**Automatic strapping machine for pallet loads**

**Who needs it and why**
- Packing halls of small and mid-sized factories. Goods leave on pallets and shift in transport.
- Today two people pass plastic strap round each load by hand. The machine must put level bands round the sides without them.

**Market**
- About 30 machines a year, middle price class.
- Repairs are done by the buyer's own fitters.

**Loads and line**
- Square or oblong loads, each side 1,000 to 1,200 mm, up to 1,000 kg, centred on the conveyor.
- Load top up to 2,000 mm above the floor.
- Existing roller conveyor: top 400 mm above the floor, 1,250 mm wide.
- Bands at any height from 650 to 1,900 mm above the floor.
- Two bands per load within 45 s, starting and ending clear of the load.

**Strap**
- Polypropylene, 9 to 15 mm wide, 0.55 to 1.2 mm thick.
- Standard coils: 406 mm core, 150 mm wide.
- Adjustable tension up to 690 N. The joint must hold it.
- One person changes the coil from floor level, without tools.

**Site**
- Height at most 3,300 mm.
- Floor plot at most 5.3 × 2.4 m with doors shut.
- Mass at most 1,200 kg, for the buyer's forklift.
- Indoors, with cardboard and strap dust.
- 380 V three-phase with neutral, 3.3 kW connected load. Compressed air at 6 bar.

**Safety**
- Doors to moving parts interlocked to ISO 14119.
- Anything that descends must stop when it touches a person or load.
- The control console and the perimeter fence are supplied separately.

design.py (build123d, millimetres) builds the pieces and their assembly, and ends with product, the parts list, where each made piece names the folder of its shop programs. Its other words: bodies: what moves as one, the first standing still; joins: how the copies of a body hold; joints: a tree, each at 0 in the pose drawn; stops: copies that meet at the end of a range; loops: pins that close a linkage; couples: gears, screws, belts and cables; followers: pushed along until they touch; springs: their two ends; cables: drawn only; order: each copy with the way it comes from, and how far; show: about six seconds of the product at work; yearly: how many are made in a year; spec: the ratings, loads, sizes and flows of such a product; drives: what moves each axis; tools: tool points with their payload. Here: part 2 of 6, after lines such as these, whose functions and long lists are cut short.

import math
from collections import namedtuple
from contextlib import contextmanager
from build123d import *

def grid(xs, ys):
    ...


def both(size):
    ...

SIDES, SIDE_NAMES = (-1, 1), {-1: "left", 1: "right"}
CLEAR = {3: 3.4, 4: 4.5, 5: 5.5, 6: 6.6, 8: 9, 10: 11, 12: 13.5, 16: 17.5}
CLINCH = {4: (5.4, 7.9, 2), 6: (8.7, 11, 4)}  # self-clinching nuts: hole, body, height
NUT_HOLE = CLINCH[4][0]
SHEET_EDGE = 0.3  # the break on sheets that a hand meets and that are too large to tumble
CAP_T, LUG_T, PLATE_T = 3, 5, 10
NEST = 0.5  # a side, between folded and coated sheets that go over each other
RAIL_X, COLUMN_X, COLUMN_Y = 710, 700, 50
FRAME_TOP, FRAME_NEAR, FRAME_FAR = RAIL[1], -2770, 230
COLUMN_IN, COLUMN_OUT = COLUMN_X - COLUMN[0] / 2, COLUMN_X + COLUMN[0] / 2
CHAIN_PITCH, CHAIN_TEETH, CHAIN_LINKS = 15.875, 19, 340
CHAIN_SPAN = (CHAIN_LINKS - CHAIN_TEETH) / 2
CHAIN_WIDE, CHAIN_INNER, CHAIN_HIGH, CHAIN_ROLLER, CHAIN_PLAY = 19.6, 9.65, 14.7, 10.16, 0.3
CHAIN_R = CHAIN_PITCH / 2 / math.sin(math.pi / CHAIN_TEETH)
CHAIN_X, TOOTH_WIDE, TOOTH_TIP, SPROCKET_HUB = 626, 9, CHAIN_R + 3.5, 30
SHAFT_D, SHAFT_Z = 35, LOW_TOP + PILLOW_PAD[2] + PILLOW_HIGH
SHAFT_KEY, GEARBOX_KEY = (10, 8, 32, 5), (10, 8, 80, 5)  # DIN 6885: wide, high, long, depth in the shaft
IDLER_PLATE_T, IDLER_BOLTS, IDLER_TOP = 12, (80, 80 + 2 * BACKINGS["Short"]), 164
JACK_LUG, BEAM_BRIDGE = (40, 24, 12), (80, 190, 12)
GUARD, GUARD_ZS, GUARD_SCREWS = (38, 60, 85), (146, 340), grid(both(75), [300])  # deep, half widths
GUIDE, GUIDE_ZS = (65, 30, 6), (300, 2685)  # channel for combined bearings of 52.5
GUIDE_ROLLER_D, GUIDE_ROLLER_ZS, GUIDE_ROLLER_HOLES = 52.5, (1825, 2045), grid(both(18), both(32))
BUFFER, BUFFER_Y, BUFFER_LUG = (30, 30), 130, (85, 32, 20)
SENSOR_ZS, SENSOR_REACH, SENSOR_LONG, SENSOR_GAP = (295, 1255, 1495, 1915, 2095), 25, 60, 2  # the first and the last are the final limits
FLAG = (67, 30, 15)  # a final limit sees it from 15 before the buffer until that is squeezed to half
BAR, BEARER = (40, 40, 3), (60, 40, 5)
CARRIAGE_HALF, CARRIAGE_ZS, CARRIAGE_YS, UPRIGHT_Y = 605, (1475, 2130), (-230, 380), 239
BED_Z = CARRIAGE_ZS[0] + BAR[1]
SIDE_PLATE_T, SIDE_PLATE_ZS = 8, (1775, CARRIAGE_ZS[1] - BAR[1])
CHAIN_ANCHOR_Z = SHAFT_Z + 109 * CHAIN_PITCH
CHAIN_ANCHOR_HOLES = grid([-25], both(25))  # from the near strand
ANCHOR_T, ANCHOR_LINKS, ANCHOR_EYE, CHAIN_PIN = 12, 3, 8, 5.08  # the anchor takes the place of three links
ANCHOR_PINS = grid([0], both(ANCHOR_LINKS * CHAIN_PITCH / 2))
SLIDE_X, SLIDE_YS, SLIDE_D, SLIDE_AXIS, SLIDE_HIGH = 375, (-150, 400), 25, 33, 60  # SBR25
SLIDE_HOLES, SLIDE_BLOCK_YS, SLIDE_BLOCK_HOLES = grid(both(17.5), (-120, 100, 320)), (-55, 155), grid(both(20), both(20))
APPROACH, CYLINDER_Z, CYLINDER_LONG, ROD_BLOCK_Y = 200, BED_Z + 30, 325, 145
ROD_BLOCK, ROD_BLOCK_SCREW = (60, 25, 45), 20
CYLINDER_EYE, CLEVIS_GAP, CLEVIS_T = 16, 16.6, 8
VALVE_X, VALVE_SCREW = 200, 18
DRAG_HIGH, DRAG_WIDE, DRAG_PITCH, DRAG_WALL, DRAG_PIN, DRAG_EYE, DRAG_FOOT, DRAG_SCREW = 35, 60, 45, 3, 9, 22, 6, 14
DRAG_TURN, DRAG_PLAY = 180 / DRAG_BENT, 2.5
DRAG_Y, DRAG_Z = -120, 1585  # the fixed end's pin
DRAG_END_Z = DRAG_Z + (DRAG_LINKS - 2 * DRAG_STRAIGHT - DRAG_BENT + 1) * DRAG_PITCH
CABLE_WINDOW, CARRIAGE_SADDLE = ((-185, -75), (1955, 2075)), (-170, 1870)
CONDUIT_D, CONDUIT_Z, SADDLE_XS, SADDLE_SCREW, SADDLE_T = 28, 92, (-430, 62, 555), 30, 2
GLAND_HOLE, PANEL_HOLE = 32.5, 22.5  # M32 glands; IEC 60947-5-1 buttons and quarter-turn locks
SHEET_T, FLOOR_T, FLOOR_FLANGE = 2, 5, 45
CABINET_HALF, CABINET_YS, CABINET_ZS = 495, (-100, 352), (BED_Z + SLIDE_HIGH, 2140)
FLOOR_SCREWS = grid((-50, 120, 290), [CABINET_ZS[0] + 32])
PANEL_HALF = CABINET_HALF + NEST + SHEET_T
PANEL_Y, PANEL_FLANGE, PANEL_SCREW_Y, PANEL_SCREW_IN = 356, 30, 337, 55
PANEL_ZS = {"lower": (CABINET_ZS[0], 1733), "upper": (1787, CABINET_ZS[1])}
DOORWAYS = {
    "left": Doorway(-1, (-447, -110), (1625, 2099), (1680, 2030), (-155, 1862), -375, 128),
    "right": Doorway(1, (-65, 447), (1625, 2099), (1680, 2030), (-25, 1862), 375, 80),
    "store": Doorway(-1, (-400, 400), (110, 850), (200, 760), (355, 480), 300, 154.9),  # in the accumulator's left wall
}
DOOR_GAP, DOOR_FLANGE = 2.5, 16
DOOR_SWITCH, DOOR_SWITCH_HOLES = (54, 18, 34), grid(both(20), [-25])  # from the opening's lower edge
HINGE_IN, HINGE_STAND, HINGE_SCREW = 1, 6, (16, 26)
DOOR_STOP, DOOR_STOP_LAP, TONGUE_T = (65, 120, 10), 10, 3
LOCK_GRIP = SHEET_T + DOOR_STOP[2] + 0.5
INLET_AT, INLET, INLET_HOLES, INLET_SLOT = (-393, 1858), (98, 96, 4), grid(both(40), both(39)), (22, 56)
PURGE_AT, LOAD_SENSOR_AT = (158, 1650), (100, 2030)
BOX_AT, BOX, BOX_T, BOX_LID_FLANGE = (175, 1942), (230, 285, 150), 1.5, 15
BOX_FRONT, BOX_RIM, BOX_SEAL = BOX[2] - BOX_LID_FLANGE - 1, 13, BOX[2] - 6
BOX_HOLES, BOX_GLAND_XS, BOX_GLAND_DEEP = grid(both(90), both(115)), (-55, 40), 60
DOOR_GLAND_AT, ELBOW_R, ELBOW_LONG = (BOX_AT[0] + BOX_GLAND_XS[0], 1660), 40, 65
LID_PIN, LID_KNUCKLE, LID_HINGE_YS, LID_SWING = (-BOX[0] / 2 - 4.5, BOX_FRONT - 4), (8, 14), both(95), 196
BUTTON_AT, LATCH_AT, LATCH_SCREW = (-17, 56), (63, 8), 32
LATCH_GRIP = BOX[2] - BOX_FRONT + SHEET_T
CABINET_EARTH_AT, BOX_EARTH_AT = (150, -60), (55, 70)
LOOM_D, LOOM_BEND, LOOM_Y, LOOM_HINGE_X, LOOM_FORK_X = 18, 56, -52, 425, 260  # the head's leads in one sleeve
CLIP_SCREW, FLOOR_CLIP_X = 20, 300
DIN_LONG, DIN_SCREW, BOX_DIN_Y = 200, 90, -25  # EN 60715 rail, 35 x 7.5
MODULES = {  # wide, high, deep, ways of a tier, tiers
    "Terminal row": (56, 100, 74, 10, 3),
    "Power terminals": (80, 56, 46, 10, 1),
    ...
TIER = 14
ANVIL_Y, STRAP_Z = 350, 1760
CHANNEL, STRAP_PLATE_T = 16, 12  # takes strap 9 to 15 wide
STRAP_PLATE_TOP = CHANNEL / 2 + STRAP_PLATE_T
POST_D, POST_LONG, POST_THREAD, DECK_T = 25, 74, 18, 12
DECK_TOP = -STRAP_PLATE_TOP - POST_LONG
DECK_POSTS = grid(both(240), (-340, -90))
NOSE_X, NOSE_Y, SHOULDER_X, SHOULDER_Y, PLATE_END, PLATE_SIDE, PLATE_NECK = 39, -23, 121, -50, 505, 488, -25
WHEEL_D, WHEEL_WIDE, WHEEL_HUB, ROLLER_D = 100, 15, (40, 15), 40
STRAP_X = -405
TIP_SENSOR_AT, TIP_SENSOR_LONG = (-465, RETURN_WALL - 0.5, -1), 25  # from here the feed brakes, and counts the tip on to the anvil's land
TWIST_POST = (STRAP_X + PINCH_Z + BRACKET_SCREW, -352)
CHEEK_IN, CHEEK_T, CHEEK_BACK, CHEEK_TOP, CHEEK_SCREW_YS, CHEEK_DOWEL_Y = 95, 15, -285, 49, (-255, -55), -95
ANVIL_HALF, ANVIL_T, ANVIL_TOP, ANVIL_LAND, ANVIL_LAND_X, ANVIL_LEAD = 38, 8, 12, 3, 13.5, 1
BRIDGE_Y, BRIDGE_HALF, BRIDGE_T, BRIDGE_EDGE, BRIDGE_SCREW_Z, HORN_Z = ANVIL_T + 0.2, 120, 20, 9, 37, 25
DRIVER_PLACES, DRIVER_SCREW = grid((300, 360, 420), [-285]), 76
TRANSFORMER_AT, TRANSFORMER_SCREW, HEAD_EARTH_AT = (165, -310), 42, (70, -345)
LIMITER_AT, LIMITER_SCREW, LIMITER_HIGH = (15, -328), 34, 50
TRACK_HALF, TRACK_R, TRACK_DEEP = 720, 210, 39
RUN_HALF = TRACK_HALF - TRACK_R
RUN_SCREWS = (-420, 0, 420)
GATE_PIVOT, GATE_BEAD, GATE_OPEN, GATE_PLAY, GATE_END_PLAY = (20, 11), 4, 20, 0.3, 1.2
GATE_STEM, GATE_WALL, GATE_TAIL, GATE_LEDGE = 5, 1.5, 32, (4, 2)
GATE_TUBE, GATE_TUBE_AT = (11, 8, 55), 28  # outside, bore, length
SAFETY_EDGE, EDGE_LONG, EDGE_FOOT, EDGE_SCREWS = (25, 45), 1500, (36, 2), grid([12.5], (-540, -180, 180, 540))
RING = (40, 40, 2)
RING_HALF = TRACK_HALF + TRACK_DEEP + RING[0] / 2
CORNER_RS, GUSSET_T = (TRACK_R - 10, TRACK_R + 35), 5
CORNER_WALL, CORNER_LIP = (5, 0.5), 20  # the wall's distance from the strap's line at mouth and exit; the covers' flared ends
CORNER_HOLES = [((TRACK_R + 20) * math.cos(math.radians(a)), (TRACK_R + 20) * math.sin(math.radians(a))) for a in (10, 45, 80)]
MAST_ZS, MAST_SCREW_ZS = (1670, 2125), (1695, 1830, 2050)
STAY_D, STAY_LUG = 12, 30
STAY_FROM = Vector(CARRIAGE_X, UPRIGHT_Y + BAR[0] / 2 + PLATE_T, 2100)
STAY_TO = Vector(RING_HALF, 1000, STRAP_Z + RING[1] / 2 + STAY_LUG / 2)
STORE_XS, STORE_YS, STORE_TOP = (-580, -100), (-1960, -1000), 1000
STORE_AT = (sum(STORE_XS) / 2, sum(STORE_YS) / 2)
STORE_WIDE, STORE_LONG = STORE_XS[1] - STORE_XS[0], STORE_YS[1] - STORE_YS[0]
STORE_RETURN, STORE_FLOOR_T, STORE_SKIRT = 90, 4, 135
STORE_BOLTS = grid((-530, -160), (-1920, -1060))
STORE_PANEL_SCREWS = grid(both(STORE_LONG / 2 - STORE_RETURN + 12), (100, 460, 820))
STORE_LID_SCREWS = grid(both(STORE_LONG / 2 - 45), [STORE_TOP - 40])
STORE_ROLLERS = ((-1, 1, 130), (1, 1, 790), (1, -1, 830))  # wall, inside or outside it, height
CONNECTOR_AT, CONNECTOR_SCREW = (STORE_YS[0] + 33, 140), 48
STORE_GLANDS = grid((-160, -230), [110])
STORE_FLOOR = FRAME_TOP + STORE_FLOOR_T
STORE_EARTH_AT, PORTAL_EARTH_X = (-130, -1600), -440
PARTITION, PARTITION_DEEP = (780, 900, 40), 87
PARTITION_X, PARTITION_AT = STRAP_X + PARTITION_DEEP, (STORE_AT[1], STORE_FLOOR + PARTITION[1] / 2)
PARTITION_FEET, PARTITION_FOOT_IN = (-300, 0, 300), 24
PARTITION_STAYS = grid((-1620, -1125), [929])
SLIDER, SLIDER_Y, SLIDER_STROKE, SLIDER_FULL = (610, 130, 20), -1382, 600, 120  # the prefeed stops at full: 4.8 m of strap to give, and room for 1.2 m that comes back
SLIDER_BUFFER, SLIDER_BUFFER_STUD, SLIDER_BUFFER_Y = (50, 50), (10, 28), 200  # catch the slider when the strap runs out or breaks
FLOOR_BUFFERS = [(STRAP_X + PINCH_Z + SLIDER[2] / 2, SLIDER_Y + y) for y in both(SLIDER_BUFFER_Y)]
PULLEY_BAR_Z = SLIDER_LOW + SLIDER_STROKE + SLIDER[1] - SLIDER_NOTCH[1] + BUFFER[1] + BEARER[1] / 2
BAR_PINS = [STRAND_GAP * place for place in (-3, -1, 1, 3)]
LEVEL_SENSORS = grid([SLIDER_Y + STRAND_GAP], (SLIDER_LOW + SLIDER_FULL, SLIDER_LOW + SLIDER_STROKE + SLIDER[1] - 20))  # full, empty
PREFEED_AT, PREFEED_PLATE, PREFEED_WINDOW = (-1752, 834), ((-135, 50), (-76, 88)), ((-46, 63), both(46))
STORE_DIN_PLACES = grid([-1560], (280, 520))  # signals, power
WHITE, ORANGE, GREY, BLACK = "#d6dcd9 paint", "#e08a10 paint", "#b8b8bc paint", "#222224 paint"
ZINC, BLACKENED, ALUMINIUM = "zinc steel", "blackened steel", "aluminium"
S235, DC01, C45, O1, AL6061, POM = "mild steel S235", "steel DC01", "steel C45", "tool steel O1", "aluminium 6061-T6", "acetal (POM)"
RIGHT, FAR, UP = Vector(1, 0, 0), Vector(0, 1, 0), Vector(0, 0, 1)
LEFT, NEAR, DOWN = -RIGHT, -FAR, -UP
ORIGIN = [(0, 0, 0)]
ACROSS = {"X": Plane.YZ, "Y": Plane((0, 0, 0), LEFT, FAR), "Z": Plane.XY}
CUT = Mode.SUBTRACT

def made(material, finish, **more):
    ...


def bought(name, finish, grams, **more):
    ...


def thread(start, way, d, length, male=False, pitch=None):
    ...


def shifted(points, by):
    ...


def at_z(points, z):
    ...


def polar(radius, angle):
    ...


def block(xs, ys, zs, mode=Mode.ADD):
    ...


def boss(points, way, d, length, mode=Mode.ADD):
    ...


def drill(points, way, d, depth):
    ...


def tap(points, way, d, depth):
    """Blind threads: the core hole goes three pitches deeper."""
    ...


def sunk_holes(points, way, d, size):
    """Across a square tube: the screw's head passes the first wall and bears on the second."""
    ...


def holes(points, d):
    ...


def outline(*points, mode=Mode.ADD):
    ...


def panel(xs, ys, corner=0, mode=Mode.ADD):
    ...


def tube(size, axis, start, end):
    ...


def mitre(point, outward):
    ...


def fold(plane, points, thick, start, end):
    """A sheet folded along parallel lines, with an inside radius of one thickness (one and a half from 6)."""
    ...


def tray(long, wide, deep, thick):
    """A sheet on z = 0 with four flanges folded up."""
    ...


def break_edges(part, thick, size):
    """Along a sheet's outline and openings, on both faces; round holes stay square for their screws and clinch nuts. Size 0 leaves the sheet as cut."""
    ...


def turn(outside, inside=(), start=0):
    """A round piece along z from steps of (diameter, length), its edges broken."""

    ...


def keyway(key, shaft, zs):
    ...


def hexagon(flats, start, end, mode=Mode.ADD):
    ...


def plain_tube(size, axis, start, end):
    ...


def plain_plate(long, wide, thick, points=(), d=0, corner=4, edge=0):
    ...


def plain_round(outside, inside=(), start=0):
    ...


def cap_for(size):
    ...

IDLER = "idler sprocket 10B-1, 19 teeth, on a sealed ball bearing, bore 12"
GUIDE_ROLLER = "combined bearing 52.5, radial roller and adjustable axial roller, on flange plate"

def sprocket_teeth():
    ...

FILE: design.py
@bought("sprocket 10B-1, 19 teeth, hardened, bore 35 with keyway", BLACKENED, 750, threads=[thread((32, 0, 20), LEFT, 8, 11)])
def make_drive_sprocket():
    with BuildPart() as part:
        sprocket_teeth()
        boss(ORIGIN, UP, 64, SPROCKET_HUB)
        Hole(SHAFT_D / 2)
        keyway(SHAFT_KEY, SHAFT_D, both(SPROCKET_HUB))
        drill([(32, 0, 20)], LEFT, 8, 14)
    return part.part


@bought(IDLER, BLACKENED, 420)
def make_idler_sprocket():
    with BuildPart() as part:
        sprocket_teeth()
        Hole(12.05)
    return part.part


@bought(IDLER, "steel", 60)
def make_idler_ring():
    return plain_round([(28, 7.4), (24, 9.2), (28, 7.4)], [(12.2, 24)], -12)


@bought(f"roller chain ISO 606 10B-1, pitch {CHAIN_PITCH}, {CHAIN_LINKS - ANCHOR_LINKS} links, {(CHAIN_LINKS - ANCHOR_LINKS) * CHAIN_PITCH:.0f} mm long, with a connecting link at each end", BLACKENED, 5000, material="steel")
def make_lift_chain():
    span = CHAIN_SPAN * CHAIN_PITCH
    gap = Rectangle(CHAIN_PITCH - CHAIN_ROLLER, CHAIN_INNER).wire()
    ladder = Face((Pos(span / 2, 0) * Rectangle(span, CHAIN_WIDE)).wire(), [Pos(link * CHAIN_PITCH, 0) * gap for link in range(3, int(CHAIN_SPAN) - 2)])
    with BuildPart() as part:  # the links are drawn as one band
        with BuildSketch():
            with Locations((0, 0), (0, span)):
                Circle(CHAIN_R + CHAIN_HIGH / 2)
                Circle(CHAIN_R - CHAIN_HIGH / 2, mode=CUT)
            panel(both(2 * CHAIN_R), (0, span), mode=CUT)
        extrude(amount=CHAIN_WIDE / 2, both=True)
        extrude([Plane.YZ.offset(x - CHAIN_HIGH / 2) * ladder for x in both(CHAIN_R)], CHAIN_HIGH, dir=RIGHT)
        drill(at_z(grid([CHAIN_PLAY], (0, span)), -CHAIN_INNER / 2), UP, 2 * (TOOTH_TIP + CHAIN_PLAY), CHAIN_INNER)  # the loaded strand bears on the teeth
        with Locations((-CHAIN_R, CHAIN_ANCHOR_Z - SHAFT_Z)):
            pin = ANCHOR_PINS[1][1]
            block(both(CHAIN_HIGH), both(pin - CHAIN_HIGH / 2), both(CHAIN_WIDE), CUT)
            block(both(CHAIN_HIGH), both(pin + ANCHOR_EYE + 1), both(ANCHOR_T / 2 + CHAIN_PLAY), CUT)
            boss(at_z(ANCHOR_PINS, -CHAIN_WIDE / 2), UP, CHAIN_PIN, CHAIN_WIDE)
    return part.part


@made(S235, WHITE)
def make_idler_plate():
    with BuildPart() as part:
        with BuildSketch():
            outline((-22, -30), (22, -30), (45, IDLER_TOP), (-45, IDLER_TOP))
            fillet(vertices(), 8)
            holes([(0, 0)], 12)
            with Locations(*grid([0], IDLER_BOLTS)):  # a jack screw draws the plate up along the slots to tension the chain
                SlotCenterToCenter(20, 12, rotation=90, mode=CUT)
        extrude(amount=IDLER_PLATE_T)
    return part.part


@made(S235, WHITE)
def make_jack_lug():
    return plain_plate(*JACK_LUG, [(0, 0)], 10, corner=0)


@made(C45, BLACKENED)
def make_chain_anchor():
    with BuildPart() as part:  # each end of the chain is pinned to it by a connecting link
        with BuildSketch():
            panel((-40, -9), both(42), 2)
            panel((-20, ANCHOR_EYE), both(ANCHOR_PINS[1][1] + ANCHOR_EYE), 6)
            holes(CHAIN_ANCHOR_HOLES, 8)
            holes(ANCHOR_PINS, 5.1)
        extrude(amount=ANCHOR_T)
    return part.part


@made(S235, BLACKENED)
def make_anchor_spacer():
    with BuildPart() as part:
        thick = CHAIN_X - ANCHOR_T / 2 - CARRIAGE_HALF
        block((-40, -10), both(40), (0, thick))
        drill(CHAIN_ANCHOR_HOLES, UP, CLEAR[8], thick)
    return part.part


@made(DC01, "#3a3c3c paint")
def make_sprocket_guard():
    (deep, half, flange), (low, high) = GUARD, GUARD_ZS
    with BuildPart() as part:
        fold(Plane.XY, [(0, flange), (0, half), (deep, half), (deep, -half), (0, -half), (0, -flange)], SHEET_T, low, high)
        block((0, 3 * SHEET_T), both(flange), (low, high - 80), CUT)
        block((0, 2 * deep), both(36), (low, SHAFT_Z), CUT)
        drill([(0, 0, SHAFT_Z)], RIGHT, 72, 2 * deep)
        drill([(0, y, z) for y, z in GUARD_SCREWS], RIGHT, CLEAR[6], SHEET_T)
    return part.part


@bought("rubber buffer 30 x 30 with M8 stud", "black rubber", 45, material="rubber", threads=[thread((0, 0, 0), DOWN, 8, 18, True)])
def make_buffer():
    with BuildPart() as part:
        boss(ORIGIN, UP, *BUFFER)
        fillet(part.edges().sort_by(Axis.Z)[-1], 4)
        boss(ORIGIN, DOWN, 8, 18)
    return part.part


@bought(GUIDE_ROLLER, "steel", 520, threads=[thread(point, UP, 8, 10) for point in GUIDE_ROLLER_HOLES])
def make_guide_stud():
    reach = COLUMN_IN - GUIDE[2] - CARRIAGE_HALF - 0.1
    with BuildPart() as part:
        block(both(27), both(42), (0, 10))
        turn([(36, 6.9), (30, 17.2), (36, 2)], start=10)
        boss([(-6, 0, reach - 8)], RIGHT, 16, 12)  # the axial roller, set to the channel by its eccentric, is drawn fast
        drill(GUIDE_ROLLER_HOLES, UP, 8, 10)
    return part.part


@bought(GUIDE_ROLLER, "steel", 190)
def make_guide_roller():
    return plain_round([(GUIDE_ROLLER_D, 17)], [(30.1, 17)], 17)


# ---------------------------------------------------------------- carriage

BED_YS = (CARRIAGE_YS[0] + BAR[0] / 2, CARRIAGE_YS[1] - BAR[0] / 2)
SIDE_YS = (BED_YS[0], UPRIGHT_Y - BAR[0] / 2)
SLIDE = "linear guide SBR25, supported shaft 550 with two SBR25UU ball bushing blocks"
CYLINDER = "pneumatic cylinder 32 x 200, double acting, cushioned, with two reed switches"


@made(S235, ORANGE)
def make_near_bar():
    with BuildPart() as part:
        tube(BAR, "X", *both(CARRIAGE_HALF - CAP_T))
        drill([(VALVE_X + x, 0, BAR[1] / 2) for x in both(VALVE_SCREW)], DOWN, 3, BAR[2])
    return part.part


@made(S235, ORANGE)
def make_far_bar():
    return plain_tube(BAR, "X", *both(CARRIAGE_HALF - CAP_T))


@made(S235, ORANGE)
def make_side_bar():
    return plain_tube(BAR, "Y", *BED_YS)


@made(S235, ORANGE)
def make_upper_bar():
    return plain_tube(BAR, "Y", *SIDE_YS)


@made(S235, ORANGE)
def make_bearer():
    with BuildPart() as part:
        tube(BEARER, "Y", *BED_YS)
        drill(at_z(SLIDE_HOLES, BEARER[1] / 2), DOWN, 6, BEARER[2])
    return part.part


@made(S235, ORANGE)
def make_near_upright():
    return plain_tube(BAR, "Z", 0, CARRIAGE_ZS[1] - CAP_T - BED_Z)


@made(S235, ORANGE)
def make_far_upright():
    with BuildPart() as part:
        tube(BAR, "Z", 0, CARRIAGE_ZS[1] - CAP_T - BED_Z)
        sunk_holes([(0, -BAR[1] / 2, z - BED_Z) for z in MAST_SCREW_ZS], FAR, 10, BAR)
    return part.part


@made(S235, ORANGE)
def make_bar_cap():
    return cap_for(BAR)


@made(S235, ORANGE)
def make_side_plate(edge=SHEET_EDGE):
    low = SIDE_PLATE_ZS[0]
    with BuildPart() as part:
        with BuildSketch(Plane.YZ):
            panel(SIDE_YS, (0, SIDE_PLATE_ZS[1] - low))
            for z in GUIDE_ROLLER_ZS:
                holes(shifted(GUIDE_ROLLER_HOLES, (COLUMN_Y, z - low)), CLEAR[8])
            holes(shifted(CHAIN_ANCHOR_HOLES, (COLUMN_Y - CHAIN_R, CHAIN_ANCHOR_Z - low)), CLEAR[8])
            holes([(DRAG_Y + y, DRAG_END_Z + DRAG_PITCH / 2 - low) for y in both(DRAG_SCREW)], 5)
            holes([(CARRIAGE_SADDLE[0] + SADDLE_SCREW, CARRIAGE_SADDLE[1] - low)], 5)
            panel(CABLE_WINDOW[0], [z - low for z in CABLE_WINDOW[1]], 20, CUT)
        extrude(amount=SIDE_PLATE_T / 2, both=True)
        break_edges(part, SIDE_PLATE_T, edge)
    return part.part


@made(S235, ORANGE)
def make_sensor_flag():
    return plain_plate(*FLAG, corner=0)


@made(S235, ORANGE)
def make_clevis_lug():
    with BuildPart() as part:
        with BuildSketch(Plane.YZ):
            panel(both(15), (BED_Z - CYLINDER_Z, 0))
            Circle(15)
            holes([(0, 0)], 10.5)
        extrude(amount=CLEVIS_T / 2, both=True)
    return part.part


@bought(SLIDE, "steel", 2900)
def make_slide_rail():
    with BuildPart() as part:
        with BuildSketch(ACROSS["Y"].offset(SLIDE_YS[0])):
            outline((-27.5, 0), (27.5, 0), (27.5, 6), (10, 6), (4, 23), (-4, 23), (-10, 6), (-27.5, 6))
            with Locations((0, SLIDE_AXIS)):
                Circle(SLIDE_D / 2)
        extrude(amount=SLIDE_YS[1] - SLIDE_YS[0])
        drill(SLIDE_HOLES, UP, CLEAR[6], 6)
    return part.part


@bought(SLIDE, ALUMINIUM, 450, threads=[thread(point, DOWN, 6, 13) for point in at_z(SLIDE_BLOCK_HOLES, SLIDE_HIGH)])
def make_slide_block():
    with BuildPart() as part:
        with BuildSketch(Plane.XZ):
            panel(both(30), (SLIDE_HIGH - 45, SLIDE_HIGH), 2)
            holes([(0, SLIDE_AXIS)], SLIDE_D + 0.06)
            outline((-3, SLIDE_AXIS), (3, SLIDE_AXIS), (13, 10), (-13, 10), mode=CUT)
        extrude(amount=32.5, both=True)
        drill(at_z(SLIDE_BLOCK_HOLES, SLIDE_HIGH), DOWN, 6, 13)
    return part.part


@bought(CYLINDER, ALUMINIUM, 520)
def make_cylinder_barrel():
    with BuildPart() as part:
        boss([(0, 22, 0)], FAR, 36, CYLINDER_LONG - 22)
        boss([(0, 22, 0), (0, CYLINDER_LONG - 35, 0)], FAR, 40, 35)
        block(both(CYLINDER_EYE / 2), (-12, 22), both(12))
        boss([(15, 40, 0), (15, CYLINDER_LONG - 18, 0)], RIGHT, 12, 20)  # push-in fittings
        drill([(-CLEVIS_GAP / 2, 0, 0)], RIGHT, 10.1, CLEVIS_GAP)
        drill([(0, 60, 0)], FAR, 32, APPROACH + 25)
        drill([(0, 60, 0)], FAR, 12.1, CYLINDER_LONG)
    return part.part


ROD_SHOULDER = ROD_BLOCK_Y - ROD_BLOCK[1] / 2 - 8 - CARRIAGE_YS[0]  # the thread sets the head in line with the track


@bought(CYLINDER, "chrome", 310, threads=[thread((0, ROD_SHOULDER, 0), FAR, 10, 22, True, 1.25)])
def make_cylinder_rod():
    with BuildPart() as part:
        boss([(0, 60, 0)], FAR, 31.9, 25)
        boss([(0, 60, 0)], FAR, 12, ROD_SHOULDER - 60)
        boss([(0, ROD_SHOULDER, 0)], FAR, 10, 22)
    return part.part


@made(S235, ZINC)
def make_rod_block():
    wide, thick, high = ROD_BLOCK
    top = CABINET_ZS[0] - CYLINDER_Z
    with BuildPart() as part:
        block(both(wide / 2), both(thick / 2), (top - high, top))
        drill([(0, -thick / 2, 0)], FAR, 10, thick)
        tap([(x, 0, top) for x in both(ROD_BLOCK_SCREW)], DOWN, 8, 18)
    return part.part


@bought("solenoid valve 5/2, G1/8, 24 V 3 W, with push-in fittings, exhaust throttles and plug", ALUMINIUM, 180)
def make_air_valve():
    with BuildPart() as part:
        block(both(30), both(13), (0, 18))
        block((-75, -30), both(11), (1, 17))
        boss([(x, 13, 9) for x in both(7)], FAR, 11, 14)
        boss([(30, 0, 9)], RIGHT, 13, 16)
        drill(grid(both(VALVE_SCREW), [0]), UP, CLEAR[3], 18)
    return part.part


DRAG_CHAIN = "cable drag chain 29 x 48, R100, pitch 45, snap-together links with end brackets"


def drag_cheeks():
    """The eye is at the origin; the shoulders of neighbouring links meet when they are straight, and when they are bent."""
    half, inner, middle = DRAG_HIGH / 2, DRAG_WIDE / 2 - DRAG_WALL, (DRAG_PITCH / 3, 2 * DRAG_PITCH / 3)
    back, belly = (half * math.tan(math.radians(gap / 2)) for gap in (DRAG_PLAY, DRAG_TURN + DRAG_PLAY))
    with BuildSketch() as cheek:
        outline((0, 0), (belly, -half), (DRAG_PITCH - belly, -half), (DRAG_PITCH, 0), (DRAG_PITCH - back, half), (back, half))
        Circle(DRAG_EYE / 2)
        holes([(DRAG_PITCH, 0)], DRAG_EYE + 0.4)
        holes([(0, 0)], DRAG_PIN + 0.2)
    for side in SIDES:
        extrude(Plane.XY.offset(side * inner) * cheek.sketch, side * DRAG_WALL)
        tongue = side * (inner - DRAG_WALL)
        block(middle, both(half), (tongue, side * inner))
        block((middle[1], DRAG_PITCH + 8), both(8), (tongue, side * (inner - 0.1)))
        boss([(DRAG_PITCH, 0, tongue)], UP * side, DRAG_PIN, 2 * DRAG_WALL - 1)
    return middle


@bought(DRAG_CHAIN, "black plastic", 22, material="PA6")
def make_drag_link():
    with BuildPart() as part:
        middle = drag_cheeks()
        for side in SIDES:
            block(middle, (side * DRAG_HIGH / 2, side * (DRAG_HIGH / 2 - DRAG_WALL)), both(DRAG_WIDE / 2))
    return part.part


def drag_end(side):
    with BuildPart() as part:
        drag_cheeks()
        block((8, DRAG_PITCH - 8), (side * DRAG_HIGH / 2, side * (DRAG_HIGH / 2 + DRAG_FOOT)), both(DRAG_WIDE / 2))
        drill([(DRAG_PITCH / 2, side * DRAG_HIGH / 2, z) for z in both(DRAG_SCREW)], FAR * side, CLEAR[5], DRAG_FOOT)
    return part.part


@bought(DRAG_CHAIN, "black plastic", 28, material="PA6")
def make_fixed_drag_end():
    return drag_end(-1)


@bought(DRAG_CHAIN, "black plastic", 28, material="PA6")
def make_moving_drag_end():
    return drag_end(1)


def one_hole_saddle(d, screw):
    radius = d / 2 + 0.5
    with BuildPart() as part:
        with BuildSketch(Plane.YZ):
            with Locations((-radius, 0)):
                Circle(radius + SADDLE_T)
                Circle(radius, mode=CUT)
            panel((-radius, 5), both(radius + 3), mode=CUT)
            panel((-radius, 0), (radius, radius + SADDLE_T))
            panel((-SADDLE_T, 0), (radius, screw + 9))
        extrude(amount=9, both=True)
        drill([(0, 0, screw)], NEAR, CLEAR[5], SADDLE_T)
    return part.part


@bought("one-hole conduit saddle 28", ZINC, 25)
def make_conduit_saddle():
    return one_hole_saddle(CONDUIT_D, SADDLE_SCREW)


@bought("one-hole cable clip 18, with rounded edges", ZINC, 16)
def make_loom_clip():
    return one_hole_saddle(LOOM_D, CLIP_SCREW)


# ---------------------------------------------------------------- track


@made(S235, ORANGE)
def make_ring_tube():
    with BuildPart() as part:
        tube(RING, "Y", *both(RING_HALF + RING[0]))
        for end in SIDES:
            mitre((0, end * RING_HALF, 0), (-1, end, 0))
        sunk_holes([(RING[0] / 2, y, 0) for y in RUN_SCREWS], LEFT, 5, RING)
        drill(at_z(EDGE_SCREWS, -RING[1] / 2), UP, 4, RING[2])
    return part.part


@made(S235, ORANGE)
def make_ring_root():
    with BuildPart() as part:
        tube(RING, "X", CARRIAGE_HALF - BAR[0] - RING_HALF, RING[0])
        mitre((0, 0, 0), (1, 1, 0))
    return part.part


@made(S235, ORANGE)
def make_ring_mast(edge=SHEET_EDGE):
    return plain_plate(BAR[0], MAST_ZS[1] - MAST_ZS[0], PLATE_T, [(0, z - sum(MAST_ZS) / 2) for z in MAST_SCREW_ZS], 10, edge=edge)


STAY_SKEW = (STAY_TO - STAY_FROM).get_angle(FAR)


@made(S235, ORANGE)
def make_ring_stay():
    length, face = (STAY_TO - STAY_FROM).length, UP.rotate(Axis.Y, STAY_SKEW)
    with BuildPart() as part:
        boss([(0, 0, -STAY_D)], UP, STAY_D, length + 2 * STAY_D)
        mitre((0, 0, 0), -face)
        mitre((0, 0, length), face)
    return part.part


@made(S235, ORANGE)
def make_stay_lug():
    return plain_plate(STAY_LUG, STAY_LUG, PLATE_T, corner=0)


@made(S235, ORANGE)
def make_ring_gusset(edge=SHEET_EDGE):
    span = (CORNER_LIP, TRACK_R + TRACK_DEEP)
    with BuildPart() as part:
        with BuildSketch():
            panel(span, span)
            Circle(CORNER_RS[0], mode=CUT)
            holes(CORNER_HOLES, 5)
        extrude(amount=GUSSET_T)
        break_edges(part, GUSSET_T, edge)
    return part.part


def corner_sector(start):
    Circle(CORNER_RS[1])
    Circle(CORNER_RS[0], mode=CUT)
    panel((start, CORNER_RS[1]), (start, CORNER_RS[1]), mode=Mode.INTERSECT)
    holes(CORNER_HOLES, CLEAR[5])


@made(POM, "white plastic")
def make_track_corner():
    mouth, end = CORNER_WALL
    with BuildPart() as part:  # catches the tip wide, and sends it into the middle of the next run
        with BuildSketch():
            corner_sector(0)
            holes([(0, end - mouth)], 2 * (TRACK_R + mouth))
        extrude(amount=CHANNEL / 2, both=True)
    return part.part


@made(DC01, ZINC)
def make_corner_cover(edge=SHEET_EDGE):
    knee, (inner, outer) = (14, 0), (CORNER_RS[0], CORNER_RS[1] - 2)
    flare = [*shifted([polar(13, 165)], knee), knee, (CORNER_LIP, 0)]
    with BuildPart() as part:
        with BuildSketch():
            corner_sector(CORNER_LIP)
        extrude(amount=SHEET_T)
        fold(Plane.YZ, flare, SHEET_T, inner, outer)
        fold(Plane.XZ, flare, SHEET_T, -outer, -inner)
        break_edges(part, SHEET_T, edge)
    return part.part


@made("aluminium 6063-T6", ALUMINIUM)
def make_track_profile():
    back = GATE_TUBE_AT + GATE_TUBE[0] / 2
    with BuildPart() as part:
        with BuildSketch():
            panel((15, TRACK_DEEP), both(16), 1)
            panel((0, back), both(8.7), mode=CUT)
            panel((25, back), both(12.5), 1, mode=CUT)
            for side in SIDES:  # the shut gates' tails lie on these ledges
                panel((back - GATE_LEDGE[0], back), [side * (GATE_STEM + GATE_WALL + y) for y in (0, GATE_LEDGE[1])])
            holes(grid([GATE_PIVOT[0]], both(GATE_PIVOT[1])), GATE_BEAD + GATE_PLAY)
            with Locations((GATE_PIVOT[0], 0)):  # the mouths of the sockets stop the open gates
                Rectangle(3.3, 2 * GATE_PIVOT[1], mode=CUT)
        extrude(amount=RUN_HALF, both=True)
        drill([(back, 0, z) for z in RUN_SCREWS], RIGHT, 5, TRACK_DEEP - back)
    return part.part


@made("PVC", "light grey plastic")
def make_track_gate():
    gap, roof, lip, ramp, wall, stem = 2, CHANNEL / 2 + 2, 0.1, 7, GATE_WALL, GATE_STEM
    with BuildPart() as part:
        with BuildSketch():
            outline((-gap - wall - ramp, lip), (gap + wall, lip), (gap + wall, roof + wall), (-gap - wall, roof + wall))
            outline((-gap - ramp, lip), (gap, lip), (gap, roof), (-gap, roof), mode=CUT)  # the strap's edge lifts the gate by this ramp
            panel((gap, GATE_TAIL), (stem, stem + wall))
            panel((GATE_PIVOT[0] - wall / 2, GATE_PIVOT[0] + wall / 2), (stem, GATE_PIVOT[1]))
            panel((22, 22 + wall), (stem - wall, stem))  # keeps the elastic tubes behind the pivot
            with Locations(GATE_PIVOT):
                Circle(GATE_BEAD / 2)
        extrude(amount=RUN_HALF - GATE_END_PLAY, both=True)
    return part.part


@bought("silicone tube 8 x 1.5 wall, 55 long", "black rubber", 3, material="silicone")
def make_gate_tube():
    outside, bore, long = GATE_TUBE
    with BuildPart() as part:
        Cylinder(outside / 2, long)
        Hole(bore / 2)
        drill(ORIGIN, RIGHT, 4.5, outside)  # punched small, so that it grips the tip of the run's screw
    return part.part


@bought("pressure-sensitive safety edge ISO 13856-2, 25 x 45 x 1500, 24 V, in aluminium rail", "black plastic", 1050)
def make_ring_edge():
    (wide, high), (foot, thick) = SAFETY_EDGE, EDGE_FOOT
    with BuildPart() as part:  # the hollow rubber profile and its flanged rail are drawn as one
        with BuildSketch(Plane.XZ):
            panel((-foot / 2, wide - foot / 2), (-high, 0))
            fillet(vertices().group_by(Axis.Y)[0], 10)
            panel(both(foot / 2), (-thick, 0))
        extrude(amount=EDGE_LONG / 2, both=True)
        drill(EDGE_SCREWS, DOWN, CLEAR[4], thick)
    return part.part


# ---------------------------------------------------------------- cabinet; sheets are drawn from its floor up

FLOOR_Z, CABINET_HIGH = CABINET_ZS[0], CABINET_ZS[1] - CABINET_ZS[0]
HINGE = "butt hinge 80 x 50, stainless"
LOCK = "quarter-turn lock, 22 mm, wing knob that turns only with its key, with friction detent"


def panel_screws(which):
    low, high = PANEL_ZS[which]
    return grid([PANEL_SCREW_Y], (low + PANEL_SCREW_IN, high - PANEL_SCREW_IN / 2))


def hinge_x(doorway):
    return doorway.xs[doorway.side > 0] - doorway.side * HINGE_IN


def hinge_screws(doorway, leaf):
    """leaf: 1 on the frame, -1 on the door."""
    return [(hinge_x(doorway) + doorway.side * leaf * HINGE_SCREW[0], z + dz) for z in doorway.hinge_zs for dz in both(HINGE_SCREW[1])]


def switch_screws(doorway):
    return shifted(DOOR_SWITCH_HOLES, (doorway.switch_x, doorway.zs[0]))


def cut_doorway(plane, name):
    doorway = DOORWAYS[name]
    with BuildSketch(plane) as openings:
        panel(doorway.xs, doorway.zs, 2)
        for points, d in ((hinge_screws(doorway, 1), NUT_HOLE), (switch_screws(doorway), CLEAR[4])):
            with Locations(*points):
                Circle(d / 2)
    extrude(openings.sketch, -SHEET_T, mode=CUT)


def through_sides(points, d):
    drill([(-PANEL_HALF, y, z - FLOOR_Z) for y, z in points], RIGHT, d, 2 * PANEL_HALF)


@made(S235, ORANGE)
def make_cabinet_floor(edge=SHEET_EDGE):
    half = CABINET_HALF - SHEET_T - NEST
    with BuildPart() as part:
        fold(ACROSS["Y"], [(-half, FLOOR_FLANGE), (-half, 0), (half, 0), (half, FLOOR_FLANGE)], FLOOR_T, CABINET_YS[0] + SHEET_T + 3, CABINET_YS[1])
        for middle in grid(both(SLIDE_X), SLIDE_BLOCK_YS):
            drill(shifted(SLIDE_BLOCK_HOLES, middle), UP, CLEAR[6], FLOOR_T)
        drill(shifted(DECK_POSTS, (0, ANVIL_Y)) + grid(both(ROD_BLOCK_SCREW), [ROD_BLOCK_Y]), UP, CLEAR[8], FLOOR_T)
        drill([CABINET_EARTH_AT, (FLOOR_CLIP_X, LOOM_Y - CLIP_SCREW)], UP, 5, FLOOR_T)
        through_sides(FLOOR_SCREWS, 5)
        break_edges(part, FLOOR_T, edge)
    return part.part


@made(DC01, ORANGE)
def make_cabinet_shell(edge=SHEET_EDGE):
    half, strap = CABINET_HALF, STRAP_Z - FLOOR_Z
    with BuildPart() as part:
        fold(ACROSS["Y"], [(half, 0), (half, CABINET_HIGH), (-half, CABINET_HIGH), (-half, 0)], SHEET_T, CABINET_YS[0] + SHEET_T, CABINET_YS[1])
        block(both(half), (ANVIL_Y + PLATE_NECK - 2, CABINET_YS[1]), (strap - STRAP_PLATE_TOP - 2, strap + STRAP_PLATE_TOP + 2), CUT)
        through_sides(FLOOR_SCREWS, CLEAR[5])
        through_sides(panel_screws("lower") + panel_screws("upper"), NUT_HOLE)
        break_edges(part, SHEET_T, edge)
    return part.part


@made(DC01, ORANGE)
def make_door_frame(edge=SHEET_EDGE):
    with BuildPart() as part:
        with BuildSketch(Plane.XZ), Locations((0, -FLOOR_Z)):
            panel(both(CABINET_HALF), CABINET_ZS, 2 * SHEET_T)
        extrude(amount=-SHEET_T)
        for name in SIDE_NAMES.values():
            cut_doorway(Plane((0, 0, -FLOOR_Z), RIGHT, NEAR), name)
        break_edges(part, SHEET_T, edge)
    return part.part


@made(S235, ORANGE)
def make_door_stop():
    return plain_plate(*DOOR_STOP)


@made(S235, WHITE, folder="door_stop")
def make_store_stop():
    return make_door_stop()


def door(name, edge, openings=()):
    """Drawn from the lower edge of its opening up."""
    doorway = DOORWAYS[name]
    (left, right), (sill, top) = doorway.xs, doorway.zs
    low, high = DOOR_GAP, top - sill - DOOR_GAP
    with BuildPart() as part:
        fold(Plane.YZ, [(DOOR_FLANGE, high), (0, high), (0, low), (DOOR_FLANGE, low)], SHEET_T, left + DOOR_GAP, right - DOOR_GAP)
        with BuildSketch(Plane.XZ), Locations((0, -sill)):
            for points, d in [(hinge_screws(doorway, -1), NUT_HOLE), ([doorway.lock], PANEL_HOLE), *openings]:
                with Locations(*points):
                    Circle(d / 2)
            if name == "left":
                with Locations((STRAP_X, INLET_AT[1])):
                    RectangleRounded(INLET_SLOT[0] + 4, INLET_SLOT[1] + 4, 6)
        extrude(amount=-SHEET_T, mode=CUT)
        break_edges(part, SHEET_T, edge)
    return part.part


@made(DC01, ORANGE)
def make_left_door(edge=SHEET_EDGE):
    return door("left", edge, [(shifted(INLET_HOLES, INLET_AT), NUT_HOLE), ([(TWIST_POST[0], INLET_AT[1])], CLEAR[8])])


@made(DC01, ORANGE)
def make_right_door(edge=SHEET_EDGE):
    behind_box = [(shifted([*BOX_HOLES, BOX_EARTH_AT], BOX_AT), CLEAR[5]), (shifted(grid(both(DIN_SCREW), [BOX_DIN_Y]), BOX_AT), NUT_HOLE)]
    return door("right", edge, [*behind_box, ([DOOR_GLAND_AT], GLAND_HOLE), ([PURGE_AT], 12.5)])

def front_panel(which, edge):
    half, (low, high) = PANEL_HALF, PANEL_ZS[which]
    back = PANEL_Y - PANEL_FLANGE
    with BuildPart() as part:
        fold(Plane.XY, [(half, back), (half, PANEL_Y), (-half, PANEL_Y), (-half, back)], SHEET_T, low - FLOOR_Z, high - FLOOR_Z)
        through_sides(panel_screws(which), CLEAR[4])
        block(both(BRIDGE_HALF + 2), (back, PANEL_Y), [STRAP_Z - FLOOR_Z + z for z in both(CHEEK_TOP + 2)], CUT)
        if which == "lower":
            block(both(ANVIL_HALF + 3), (back, PANEL_Y), (STRAP_Z + DECK_TOP - FLOOR_Z, high - FLOOR_Z), CUT)
        else:
            with BuildSketch(Plane.XZ.offset(-PANEL_Y)):  # vents over the drives
                with Locations(*grid(both(330), [high - FLOOR_Z - 90])), GridLocations(0, 16, 1, 6):
                    SlotOverall(160, 6)
            extrude(amount=SHEET_T, mode=CUT)
            drill([(LOAD_SENSOR_AT[0], PANEL_Y, LOAD_SENSOR_AT[1] - FLOOR_Z)], NEAR, 12.5, SHEET_T)
        break_edges(part, SHEET_T, edge)
    return part.part


@made(DC01, ORANGE)
def make_lower_panel(edge=SHEET_EDGE):
    return front_panel("lower", edge)


@made(DC01, ORANGE)
def make_upper_panel(edge=SHEET_EDGE):
    return front_panel("upper", edge)


def hinge_leaf(way, knuckles):
    block((way * 5.5, way * 25), (HINGE_STAND - 3, HINGE_STAND), both(40))
    for low, high in knuckles:
        boss([(0, 0, low)], UP, 10, high - low)
        block((0, way * 6), (HINGE_STAND - 3, HINGE_STAND - 1.2), (low, high))
    drill([(way * HINGE_SCREW[0], HINGE_STAND, z) for z in both(HINGE_SCREW[1])], NEAR, CLEAR[4], 3)


@bought(HINGE, "stainless steel", 70)
def make_frame_leaf():
    with BuildPart() as part:
        hinge_leaf(-1, [(-40, -18), (18, 40)])
        Cylinder(2.5, 80)
    return part.part


@bought(HINGE, "stainless steel", 55)
def make_door_leaf():
    with BuildPart() as part:
        hinge_leaf(1, [both(17.9)])
        Hole(2.55)
    return part.part


@bought(LOCK, "chrome", 30, threads=[thread((0, 0, 0), DOWN, 22, LOCK_GRIP - 1, True, 1.5)])
def make_lock_housing():
    return plain_round([(22, LOCK_GRIP - 1), (30, 4)], [(14.1, LOCK_GRIP + 3)], 1 - LOCK_GRIP)


def tongue_square(grip):
    block(both(3.5), both(3.5), (-grip - TONGUE_T, -grip))
    drill([(0, 0, -grip - TONGUE_T)], UP, 5, 12)


@bought(LOCK, "chrome", 35, threads=[thread((0, 0, -LOCK_GRIP - TONGUE_T), UP, 5, 12)])
def make_lock_knob():
    with BuildPart() as part:
        turn([(17, 0.9), (14, LOCK_GRIP + 3.2), (22, 4)], start=-LOCK_GRIP)
        block(both(16), both(3), (8, 22))
        fillet(part.edges().filter_by(Axis.Y).group_by(Axis.Z)[-1], 8)
        block(both(3), both(0.8), (14, 22), CUT)
        tongue_square(LOCK_GRIP)
    return part.part


@made(S235, ZINC)
def make_lock_tongue():
    with BuildPart() as part:  # bears on the back of the door stop
        with BuildSketch(Plane.XY.offset(-LOCK_GRIP)):
            panel((-11, 46), both(9), 6)
            Rectangle(7.2, 7.2, mode=CUT)
        extrude(amount=-TONGUE_T)
    return part.part


@bought("fail-safe inductive door switch ISO 14119, two outputs, 24 V, with plug", "#d8b818 plastic", 90, threads=[thread((x, 0, z), FAR, 4, 10) for x, z in DOOR_SWITCH_HOLES])
def make_door_switch():
    wide, deep, high = DOOR_SWITCH
    with BuildPart() as part:  # looks up at the shut door's lower flange
        block(both(wide / 2), (0, deep), (-high, 0))
        drill([(x, 0, z) for x, z in DOOR_SWITCH_HOLES], FAR, 4, 10)
    return part.part


def ring_nut(d, flats, thick):
    with BuildPart() as part:
        hexagon(flats, 0, thick)
        Hole(d / 2)
    return part.part


@bought("panel nut M22x1.5", ZINC, 8, threads=[thread((0, 0, 0), UP, 22, 5, pitch=1.5)])
def make_panel_nut():
    return ring_nut(22, 27, 5)


@bought("lock nut M32x1.5", "black plastic", 6, threads=[thread((0, 0, 0), UP, 32, 6, pitch=1.5)])
def make_gland_nut():
    return ring_nut(32, 40, 6)


@bought("conduit gland M32x1.5 for 28 corrugated conduit", "black plastic", 30, threads=[thread((0, 0, 0), DOWN, 32, 11, True, 1.5)])
def make_conduit_gland():
    with BuildPart() as part:
        turn([(32, 11), (38, 30)], start=-11)
        hexagon(40, 0, 8)
        Hole(12.5)
        drill([(0, 0, 30)], DOWN, CONDUIT_D + 0.5, 20)
    return part.part


@bought("conduit elbow gland 90 degrees, M32x1.5, for 28 corrugated conduit", "black plastic", 60, threads=[thread((0, 0, 0), DOWN, 32, 11, True, 1.5)])
def make_elbow_gland():
    with BuildPart() as part:
        with BuildLine() as path:
            FilletPolyline((0, 0, 0), (0, 0, BOX_GLAND_DEEP), (0, ELBOW_LONG, BOX_GLAND_DEEP), radius=ELBOW_R)
        with BuildSketch():
            Circle(17)
            Circle(12.5, mode=CUT)
        sweep(path=path.line)
        boss(ORIGIN, DOWN, 32, 11)
        hexagon(40, 0, 8)
        drill([(0, 0, -11)], UP, 25, 20)
        drill([(0, ELBOW_LONG, BOX_GLAND_DEEP)], NEAR, CONDUIT_D + 0.5, 20)
    return part.part


@bought("bulkhead push-in elbow 8, M12x1, with throttle", "chrome", 28, threads=[thread((0, 0, 0), DOWN, 12, 12, True, 1)])
def make_purge_fitting():
    with BuildPart() as part:  # a trickle of air keeps strap dust and fumes out of the cabinet
        boss([(0, 0, -12)], UP, 12, 38)
        hexagon(17, 0, 5)
        boss([(-7, 0, 18)], RIGHT, 14, 29)
    return part.part


@made(S235, BLACK)
def make_inlet_plate():
    with BuildPart() as part:
        with BuildSketch():
            RectangleRounded(*INLET[:2], 2)
            holes(INLET_HOLES, CLEAR[4])
            holes([(TWIST_POST[0] - INLET_AT[0], 0)], CLEAR[8])
            with Locations((STRAP_X - INLET_AT[0], 0)):
                RectangleRounded(*INLET_SLOT, 4, mode=CUT)
        extrude(amount=INLET[2])
    return part.part


ENCLOSURE = "steel enclosure 230 x 285 x 150, IP65, welded, with gasketed and earthed door on lift-off hinges, holes punched to order"
LID_LOCK = "flush panel lock 28 x 88, keyed, sealed, with friction detent"


def box_slab(inset, zs, mode=Mode.ADD):
    with BuildSketch(Plane.XY.offset(zs[0])) as plan:
        RectangleRounded(BOX[0] - 2 * inset, BOX[1] - 2 * inset, 3)
    extrude(plan.sketch, zs[1] - zs[0], mode=mode)


def lid_knuckles(way, zs):
    (x, z), (d, long) = LID_PIN, LID_KNUCKLE
    for y in LID_HINGE_YS:
        boss([(x, y, z)], FAR * way, d, long)
        block((x, 1 - BOX[0] / 2), (y, y + way * long), zs)


@bought(ENCLOSURE, GREY, 2700, material="steel")
def make_junction_box():
    x, z = LID_PIN
    with BuildPart() as part:
        box_slab(0, (0, BOX_FRONT))
        box_slab(BOX_RIM - SHEET_T, (BOX_FRONT, BOX_SEAL))  # this collar presses into the door's gasket
        box_slab(SHEET_T, (SHEET_T, BOX_FRONT - SHEET_T), CUT)
        box_slab(BOX_RIM, (SHEET_T, BOX_SEAL), CUT)
        lid_knuckles(-1, (z - 2, z + 2))
        boss([(x, y, z) for y in LID_HINGE_YS], FAR, 4, 7)
        drill([*BOX_HOLES, BOX_EARTH_AT], UP, CLEAR[5], SHEET_T)
        drill(grid(both(DIN_SCREW), [BOX_DIN_Y]), UP, CLEAR[4], SHEET_T)
        drill([(gland_x, -BOX[1] / 2, BOX_GLAND_DEEP) for gland_x in BOX_GLAND_XS], FAR, GLAND_HOLE, SHEET_T)
    return part.part


@bought(ENCLOSURE, GREY, 950, material="steel")
def make_junction_lid():
    (x, z), inside = LID_PIN, BOX[2] - BOX_T
    with BuildPart() as part:
        box_slab(0, (BOX[2] - BOX_LID_FLANGE, BOX[2]))
        box_slab(BOX_T, (BOX_FRONT, inside), CUT)
        box_slab(BOX_RIM - 5, (BOX_SEAL, inside))  # the foamed-in gasket is drawn as one with the door
        box_slab(BOX_RIM + 3, (BOX_SEAL, inside), CUT)
        lid_knuckles(1, (z + 6, z + 10))
        for y in LID_HINGE_YS:
            block((x - 2, x + 2), (y, y + LID_KNUCKLE[1]), (z, z + 10))
        drill([(x, y, z) for y in LID_HINGE_YS], FAR, 4.1, 9)
        drill(at_z([BUTTON_AT], inside), UP, PANEL_HOLE, BOX_T)
        drill(at_z([LATCH_AT], inside), UP, 18, BOX_T)
        drill(at_z(shifted(grid([0], both(LATCH_SCREW)), LATCH_AT), inside), UP, CLEAR[4], BOX_T)
    return part.part


@bought(LID_LOCK, "chrome", 110, threads=[thread((0, y, 0), UP, 4, 7.5) for y in both(LATCH_SCREW)])
def make_lid_handle():
    with BuildPart() as part:
        with BuildSketch():
            RectangleRounded(28, 88, 6)
        extrude(amount=10)
        chamfer(part.edges().group_by(Axis.Z)[-1], 1.5)
        block(both(8), (-8, 36), (10, 12))
        drill([(0, -21, 10)], DOWN, 13, 2)
        drill(grid([0], both(LATCH_SCREW)), UP, 4, 7.5)
        drill(ORIGIN, UP, 14.1, 8)
        drill([(0, 0, 5)], UP, 17.1, 3)
    return part.part


@bought(LID_LOCK, "chrome", 25, threads=[thread((0, 0, -LATCH_GRIP - TONGUE_T), UP, 5, 12)])
def make_lid_spindle():
    with BuildPart() as part:  # the lever that springs out to turn it is drawn fast in the handle
        turn([(14, LATCH_GRIP + 5.05), (17, 2.9)], start=-LATCH_GRIP)
        tongue_square(LATCH_GRIP)
    return part.part


@bought("emergency stop button 22 mm, 2 NC, 24 V 3 A", "#a3162a plastic", 60, threads=[thread((0, 0, 0), DOWN, 22, 14, True, 1.5)])
def make_stop_button():
    with BuildPart() as part:
        boss(ORIGIN, UP, 30, 20)
        fillet(part.edges().sort_by(Axis.Z)[-1], 6)
        boss(ORIGIN, DOWN, 22, 14)
        block(both(7), both(7), (-42, -14))  # the clip-on contact blocks are drawn slim
    return part.part


# ---------------------------------------------------------------- electrics


@bought("mounting rail EN 60715 35 x 7.5, 200 long", ZINC, 65)
def make_din_rail():
    with BuildPart() as part:
        block(both(DIN_LONG / 2), both(13.5), (0, 7.5))
        block(both(DIN_LONG / 2), both(17.5), (6.5, 7.5))
        block(both(DIN_LONG / 2), both(12.5), (1, 7.5), CUT)
        drill(grid(both(DIN_SCREW), [0]), UP, CLEAR[4], 1)
    return part.part


def terminal_place(name, way, row):
    wide, high, deep, ways, tiers = MODULES[name]
    tier, way = divmod(way, ways)
    return ((way + 0.5) * wide / ways - wide / 2, row * (high / 2 - (tier + 0.5) * TIER), deep - (tiers - tier) * TIER)


def rail_module(name):
    wide, high, deep, ways, tiers = MODULES[name]
    with BuildPart() as part:
        for tier in range(tiers + 1):
            block(both(wide / 2), both(high / 2 - tier * TIER), (4, deep - (tiers - tier) * TIER))
        block(both(wide / 2), both(17.5), (6.5, 7.5), CUT)
        block(both(wide / 2), both(16), (4, 7.5), CUT)
        drill([terminal_place(name, way, row) for way, row in grid(range(ways * tiers), SIDES)], DOWN, 3.5, 5)
    return part.part


@bought("three-tier terminal blocks 2.5 mm2, 20 A, 30 ways with earth and partitions, rail clip", "grey plastic", 260)
def make_terminal_row():
    return rail_module("Terminal row")


@bought("terminal blocks 4 mm2, 32 A, 10 ways with earth and screen clamp, rail clip", "grey plastic", 160)
def make_power_terminals():
    return rail_module("Power terminals")


@bought("fieldbus I/O module 24 V, 8 inputs, thermocouple input, 8 outputs 0.5 A, rail clip", "#2f6b45 plastic", 160)
def make_io_module():
    return rail_module("Io module")


@bought("solid-state relay 230 V 10 A, 24 V input, rail clip", "black plastic", 120)
def make_heater_relay():
    return rail_module("Heater relay")


@bought("miniature circuit breaker 230 V C2, rail clip", "white plastic", 110)
def make_circuit_breaker():
    return rail_module("Circuit breaker")


@bought("servo driver 230 V 750 W, 5 A, 15 A peak, with safe torque off and plugs", "dark grey plastic", 1100)
def make_servo_driver():
    with BuildPart() as part:
        block(both(24), both(DRIVER_SCREW + 8), (0, 4))
        block(both(24), both(DRIVER_SCREW - 8), (4, 150))
        for y in range(-56, 57, 14):
            block((14, 24), (y - 4, y + 4), (10, 110), CUT)
        for y in (-40, 0, 40):
            block(both(9), (y - 15, y + 15), (150, 164))
        drill(grid([0], both(DRIVER_SCREW)), UP, CLEAR[5], 4)
    return part.part


@bought("heater transformer 230 V to 1.2 V, 100 VA, with thermal fuse", "#4a4036 paint", 1900)
def make_heater_transformer():
    with BuildPart() as part:
        block(both(36), both(TRANSFORMER_SCREW + 8), (0, 4))
        block(both(42), both(18), (4, 74))
        with BuildSketch(Plane.XY.offset(18)):
            RectangleRounded(54, 66, 12)
        extrude(amount=42)
        drill(grid([0], both(TRANSFORMER_SCREW)), UP, CLEAR[5], 4)
    return part.part


@bought("safety temperature limiter EN 14597, thermal cut-out 230 V 3 A, with its own thermocouple, opens at 380 C, reset by hand", "grey plastic", 180)
def make_heater_limiter():
    with BuildPart() as part:
        block(both(22), both(LIMITER_SCREW + 6), (0, 4))
        block(both(22), both(LIMITER_SCREW - 7), (4, LIMITER_HIGH))
        boss([(0, 0, LIMITER_HIGH)], UP, 8, 3)
        drill(grid([0], both(LIMITER_SCREW)), UP, CLEAR[5], 4)
    return part.part


@bought("earth stud M5, brass, with ring lug and serrated lock washer", "brass", 5, threads=[thread((0, 0, 0), DOWN, 5, 10, True)])
def make_earth_stud():
    with BuildPart() as part:
        turn([(5, 10), (11, 2)], start=-10)
        hexagon(8, 2, 5.5)
        block((0, 16), both(2.5), (1, 2))
    return part.part


SENSOR_THREAD = [thread((0, 0, 0), DOWN, 12, SENSOR_LONG, True, 1)]


@bought("inductive proximity switch M12x1, 24 V PNP, with plug", "chrome", 35, threads=SENSOR_THREAD)
def make_proximity_switch():
    return plain_round([(9, 10), (12, SENSOR_LONG)], start=-SENSOR_LONG - 10)


@bought("diffuse photocell M12x1, 24 V PNP, with plug", "chrome", 35, threads=SENSOR_THREAD)
def make_photocell():
    return make_proximity_switch()


@bought("miniature diffuse photocell M4, range 10, 24 V PNP", "chrome", 2, threads=[thread((0, 0, 0), DOWN, 4, TIP_SENSOR_LONG, True)])
def make_tip_sensor():
    return plain_round([(4, TIP_SENSOR_LONG)], start=-TIP_SENSOR_LONG)


@bought("modular heavy-duty connector, 8 x 16 A, 25 x 4 A and a screened 12-pole insert, with earth, keyed, in surface housing", "dark grey paint", 420)
def make_base_connector():
    with BuildPart() as part:
        block(both(21), both(CONNECTOR_SCREW + 8), (0, 4))
        with BuildSketch():
            RectangleRounded(38, 80, 6)
        extrude(amount=32)
        drill(grid([0], both(CONNECTOR_SCREW)), UP, CLEAR[4], 4)
    return part.part


# ---------------------------------------------------------------- accumulator


@made(DC01, WHITE)
def make_store_wall(edge=SHEET_EDGE):
    x, y = STORE_WIDE / 2, STORE_LONG / 2
    with BuildPart() as part:
        fold(Plane.XY, [(x, y - STORE_RETURN), (x, y), (-x, y), (-x, -y), (x, -y), (x, STORE_RETURN - y)], SHEET_T, STORE_FLOOR, STORE_TOP - 2 * SHEET_T)
        drill([(x, hy, z) for hy, z in STORE_PANEL_SCREWS], LEFT, NUT_HOLE, SHEET_T)
        drill([(x, hy, z) for hy, z in STORE_LID_SCREWS], LEFT, NUT_HOLE, STORE_WIDE)
        socket = Vector(x, CONNECTOR_AT[0] - STORE_AT[1], CONNECTOR_AT[1])
        drill([socket], LEFT, 26, SHEET_T)
        drill([socket + UP * z for z in both(CONNECTOR_SCREW)], LEFT, NUT_HOLE, SHEET_T)
        drill([(gx - STORE_AT[0], y, z) for gx, z in STORE_GLANDS], NEAR, GLAND_HOLE, SHEET_T)
        cut_doorway(Plane((-x, 0, 0), NEAR, LEFT), "store")
        for wall, _, z in STORE_ROLLERS[:2]:  # the strap's ways in and out
            with BuildSketch(Plane((STRAP_X - STORE_AT[0], wall * y, z + wall * ROLLER_D / 2), RIGHT, NEAR * wall)):
                RectangleRounded(30, 50, 6)
            extrude(amount=SHEET_T, mode=CUT)
        break_edges(part, SHEET_T, edge)
    return part.part


def partition_feet():
    return [(PARTITION_X + PARTITION_FOOT_IN, STORE_AT[1] + y) for y in PARTITION_FEET]


@made(S235, WHITE)
def make_store_floor(edge=SHEET_EDGE):
    with BuildPart() as part:
        with BuildSketch():
            RectangleRounded(STORE_WIDE, STORE_LONG, 2 * SHEET_T)
            with Locations((-STORE_AT[0], -STORE_AT[1])):
                holes(STORE_BOLTS, CLEAR[6])
                holes(partition_feet(), CLINCH[6][0])
                holes([STORE_EARTH_AT], CLEAR[5])
                holes(FLOOR_BUFFERS, CLEAR[10])
        extrude(amount=STORE_FLOOR_T)
        break_edges(part, STORE_FLOOR_T, edge)
    return part.part


@made(S235, WHITE)
def make_buffer_foot():
    with BuildPart() as part:  # stands on the ground under a buffer, and takes the slider's blow off the floor sheet
        boss(ORIGIN, UP, POST_D, FRAME_TOP)
        tap(ORIGIN, UP, *SLIDER_BUFFER_STUD)
    return part.part


@bought("rubber buffer 50 x 50 with M10 stud", "black rubber", 160, material="rubber", threads=[thread((0, 0, 0), DOWN, *SLIDER_BUFFER_STUD, True)])
def make_slider_buffer():
    with BuildPart() as part:
        boss(ORIGIN, UP, *SLIDER_BUFFER)
        fillet(part.edges().sort_by(Axis.Z)[-1], 4)
        boss(ORIGIN, DOWN, *SLIDER_BUFFER_STUD)
    return part.part


@made(DC01, WHITE)
def make_store_panel(edge=SHEET_EDGE):
    with BuildPart() as part:
        with BuildSketch(Plane.YZ):
            panel(both(STORE_LONG / 2 - STORE_RETURN + 24), (FRAME_TOP + 6, STORE_TOP - STORE_SKIRT - 2), 4)
            holes(STORE_PANEL_SCREWS, CLEAR[4])
        extrude(amount=SHEET_T)
        break_edges(part, SHEET_T, edge)
    return part.part


@made(DC01, WHITE)
def make_store_door(edge=SHEET_EDGE):
    return door("store", edge)


@made(DC01, WHITE)
def make_store_lid(edge=SHEET_EDGE):
    wide, long = (size + 2 * (NEST + SHEET_T) for size in (STORE_WIDE, STORE_LONG))
    with BuildPart() as part:
        tray(wide, long, STORE_SKIRT, SHEET_T)
        drill([(-wide / 2, y, STORE_TOP - z) for y, z in STORE_LID_SCREWS], RIGHT, CLEAR[4], wide)
        break_edges(part, SHEET_T, edge)
    return part.part


@made(DC01, WHITE)
def make_store_partition():
    with BuildPart() as part:
        tray(*PARTITION, SHEET_T)
        with BuildSketch(), Locations(Vector(PREFEED_AT) - PARTITION_AT):
            panel(*PREFEED_WINDOW, 4)
        extrude(amount=SHEET_T, mode=CUT)
        with Locations(-Vector(PARTITION_AT)):
            drill([(y + screw, z) for y, z in STORE_DIN_PLACES for screw in both(DIN_SCREW)], UP, NUT_HOLE, SHEET_T)
            drill(PARTITION_STAYS, UP, CLEAR[6], SHEET_T)
            drill(LEVEL_SENSORS, UP, 12.5, SHEET_T)
            drill([(SLIDER_Y + y, PULLEY_BAR_Z) for y in BAR_PINS], UP, 16, SHEET_T)
        drill([(x, -PARTITION[1] / 2, PARTITION_FOOT_IN) for x in PARTITION_FEET], FAR, CLEAR[6], SHEET_T)
    return part.part


@made(S235, WHITE)
def make_partition_stay():
    with BuildPart() as part:
        boss(ORIGIN, UP, 20, PARTITION_X - STORE_XS[0] - SHEET_T)
        tap(ORIGIN, UP, 6, 14)
    return part.part


@made(S235, WHITE)
def make_sensor_boss():
    return plain_plate(30, 30, LUG_T, [(0, 0)], 12)
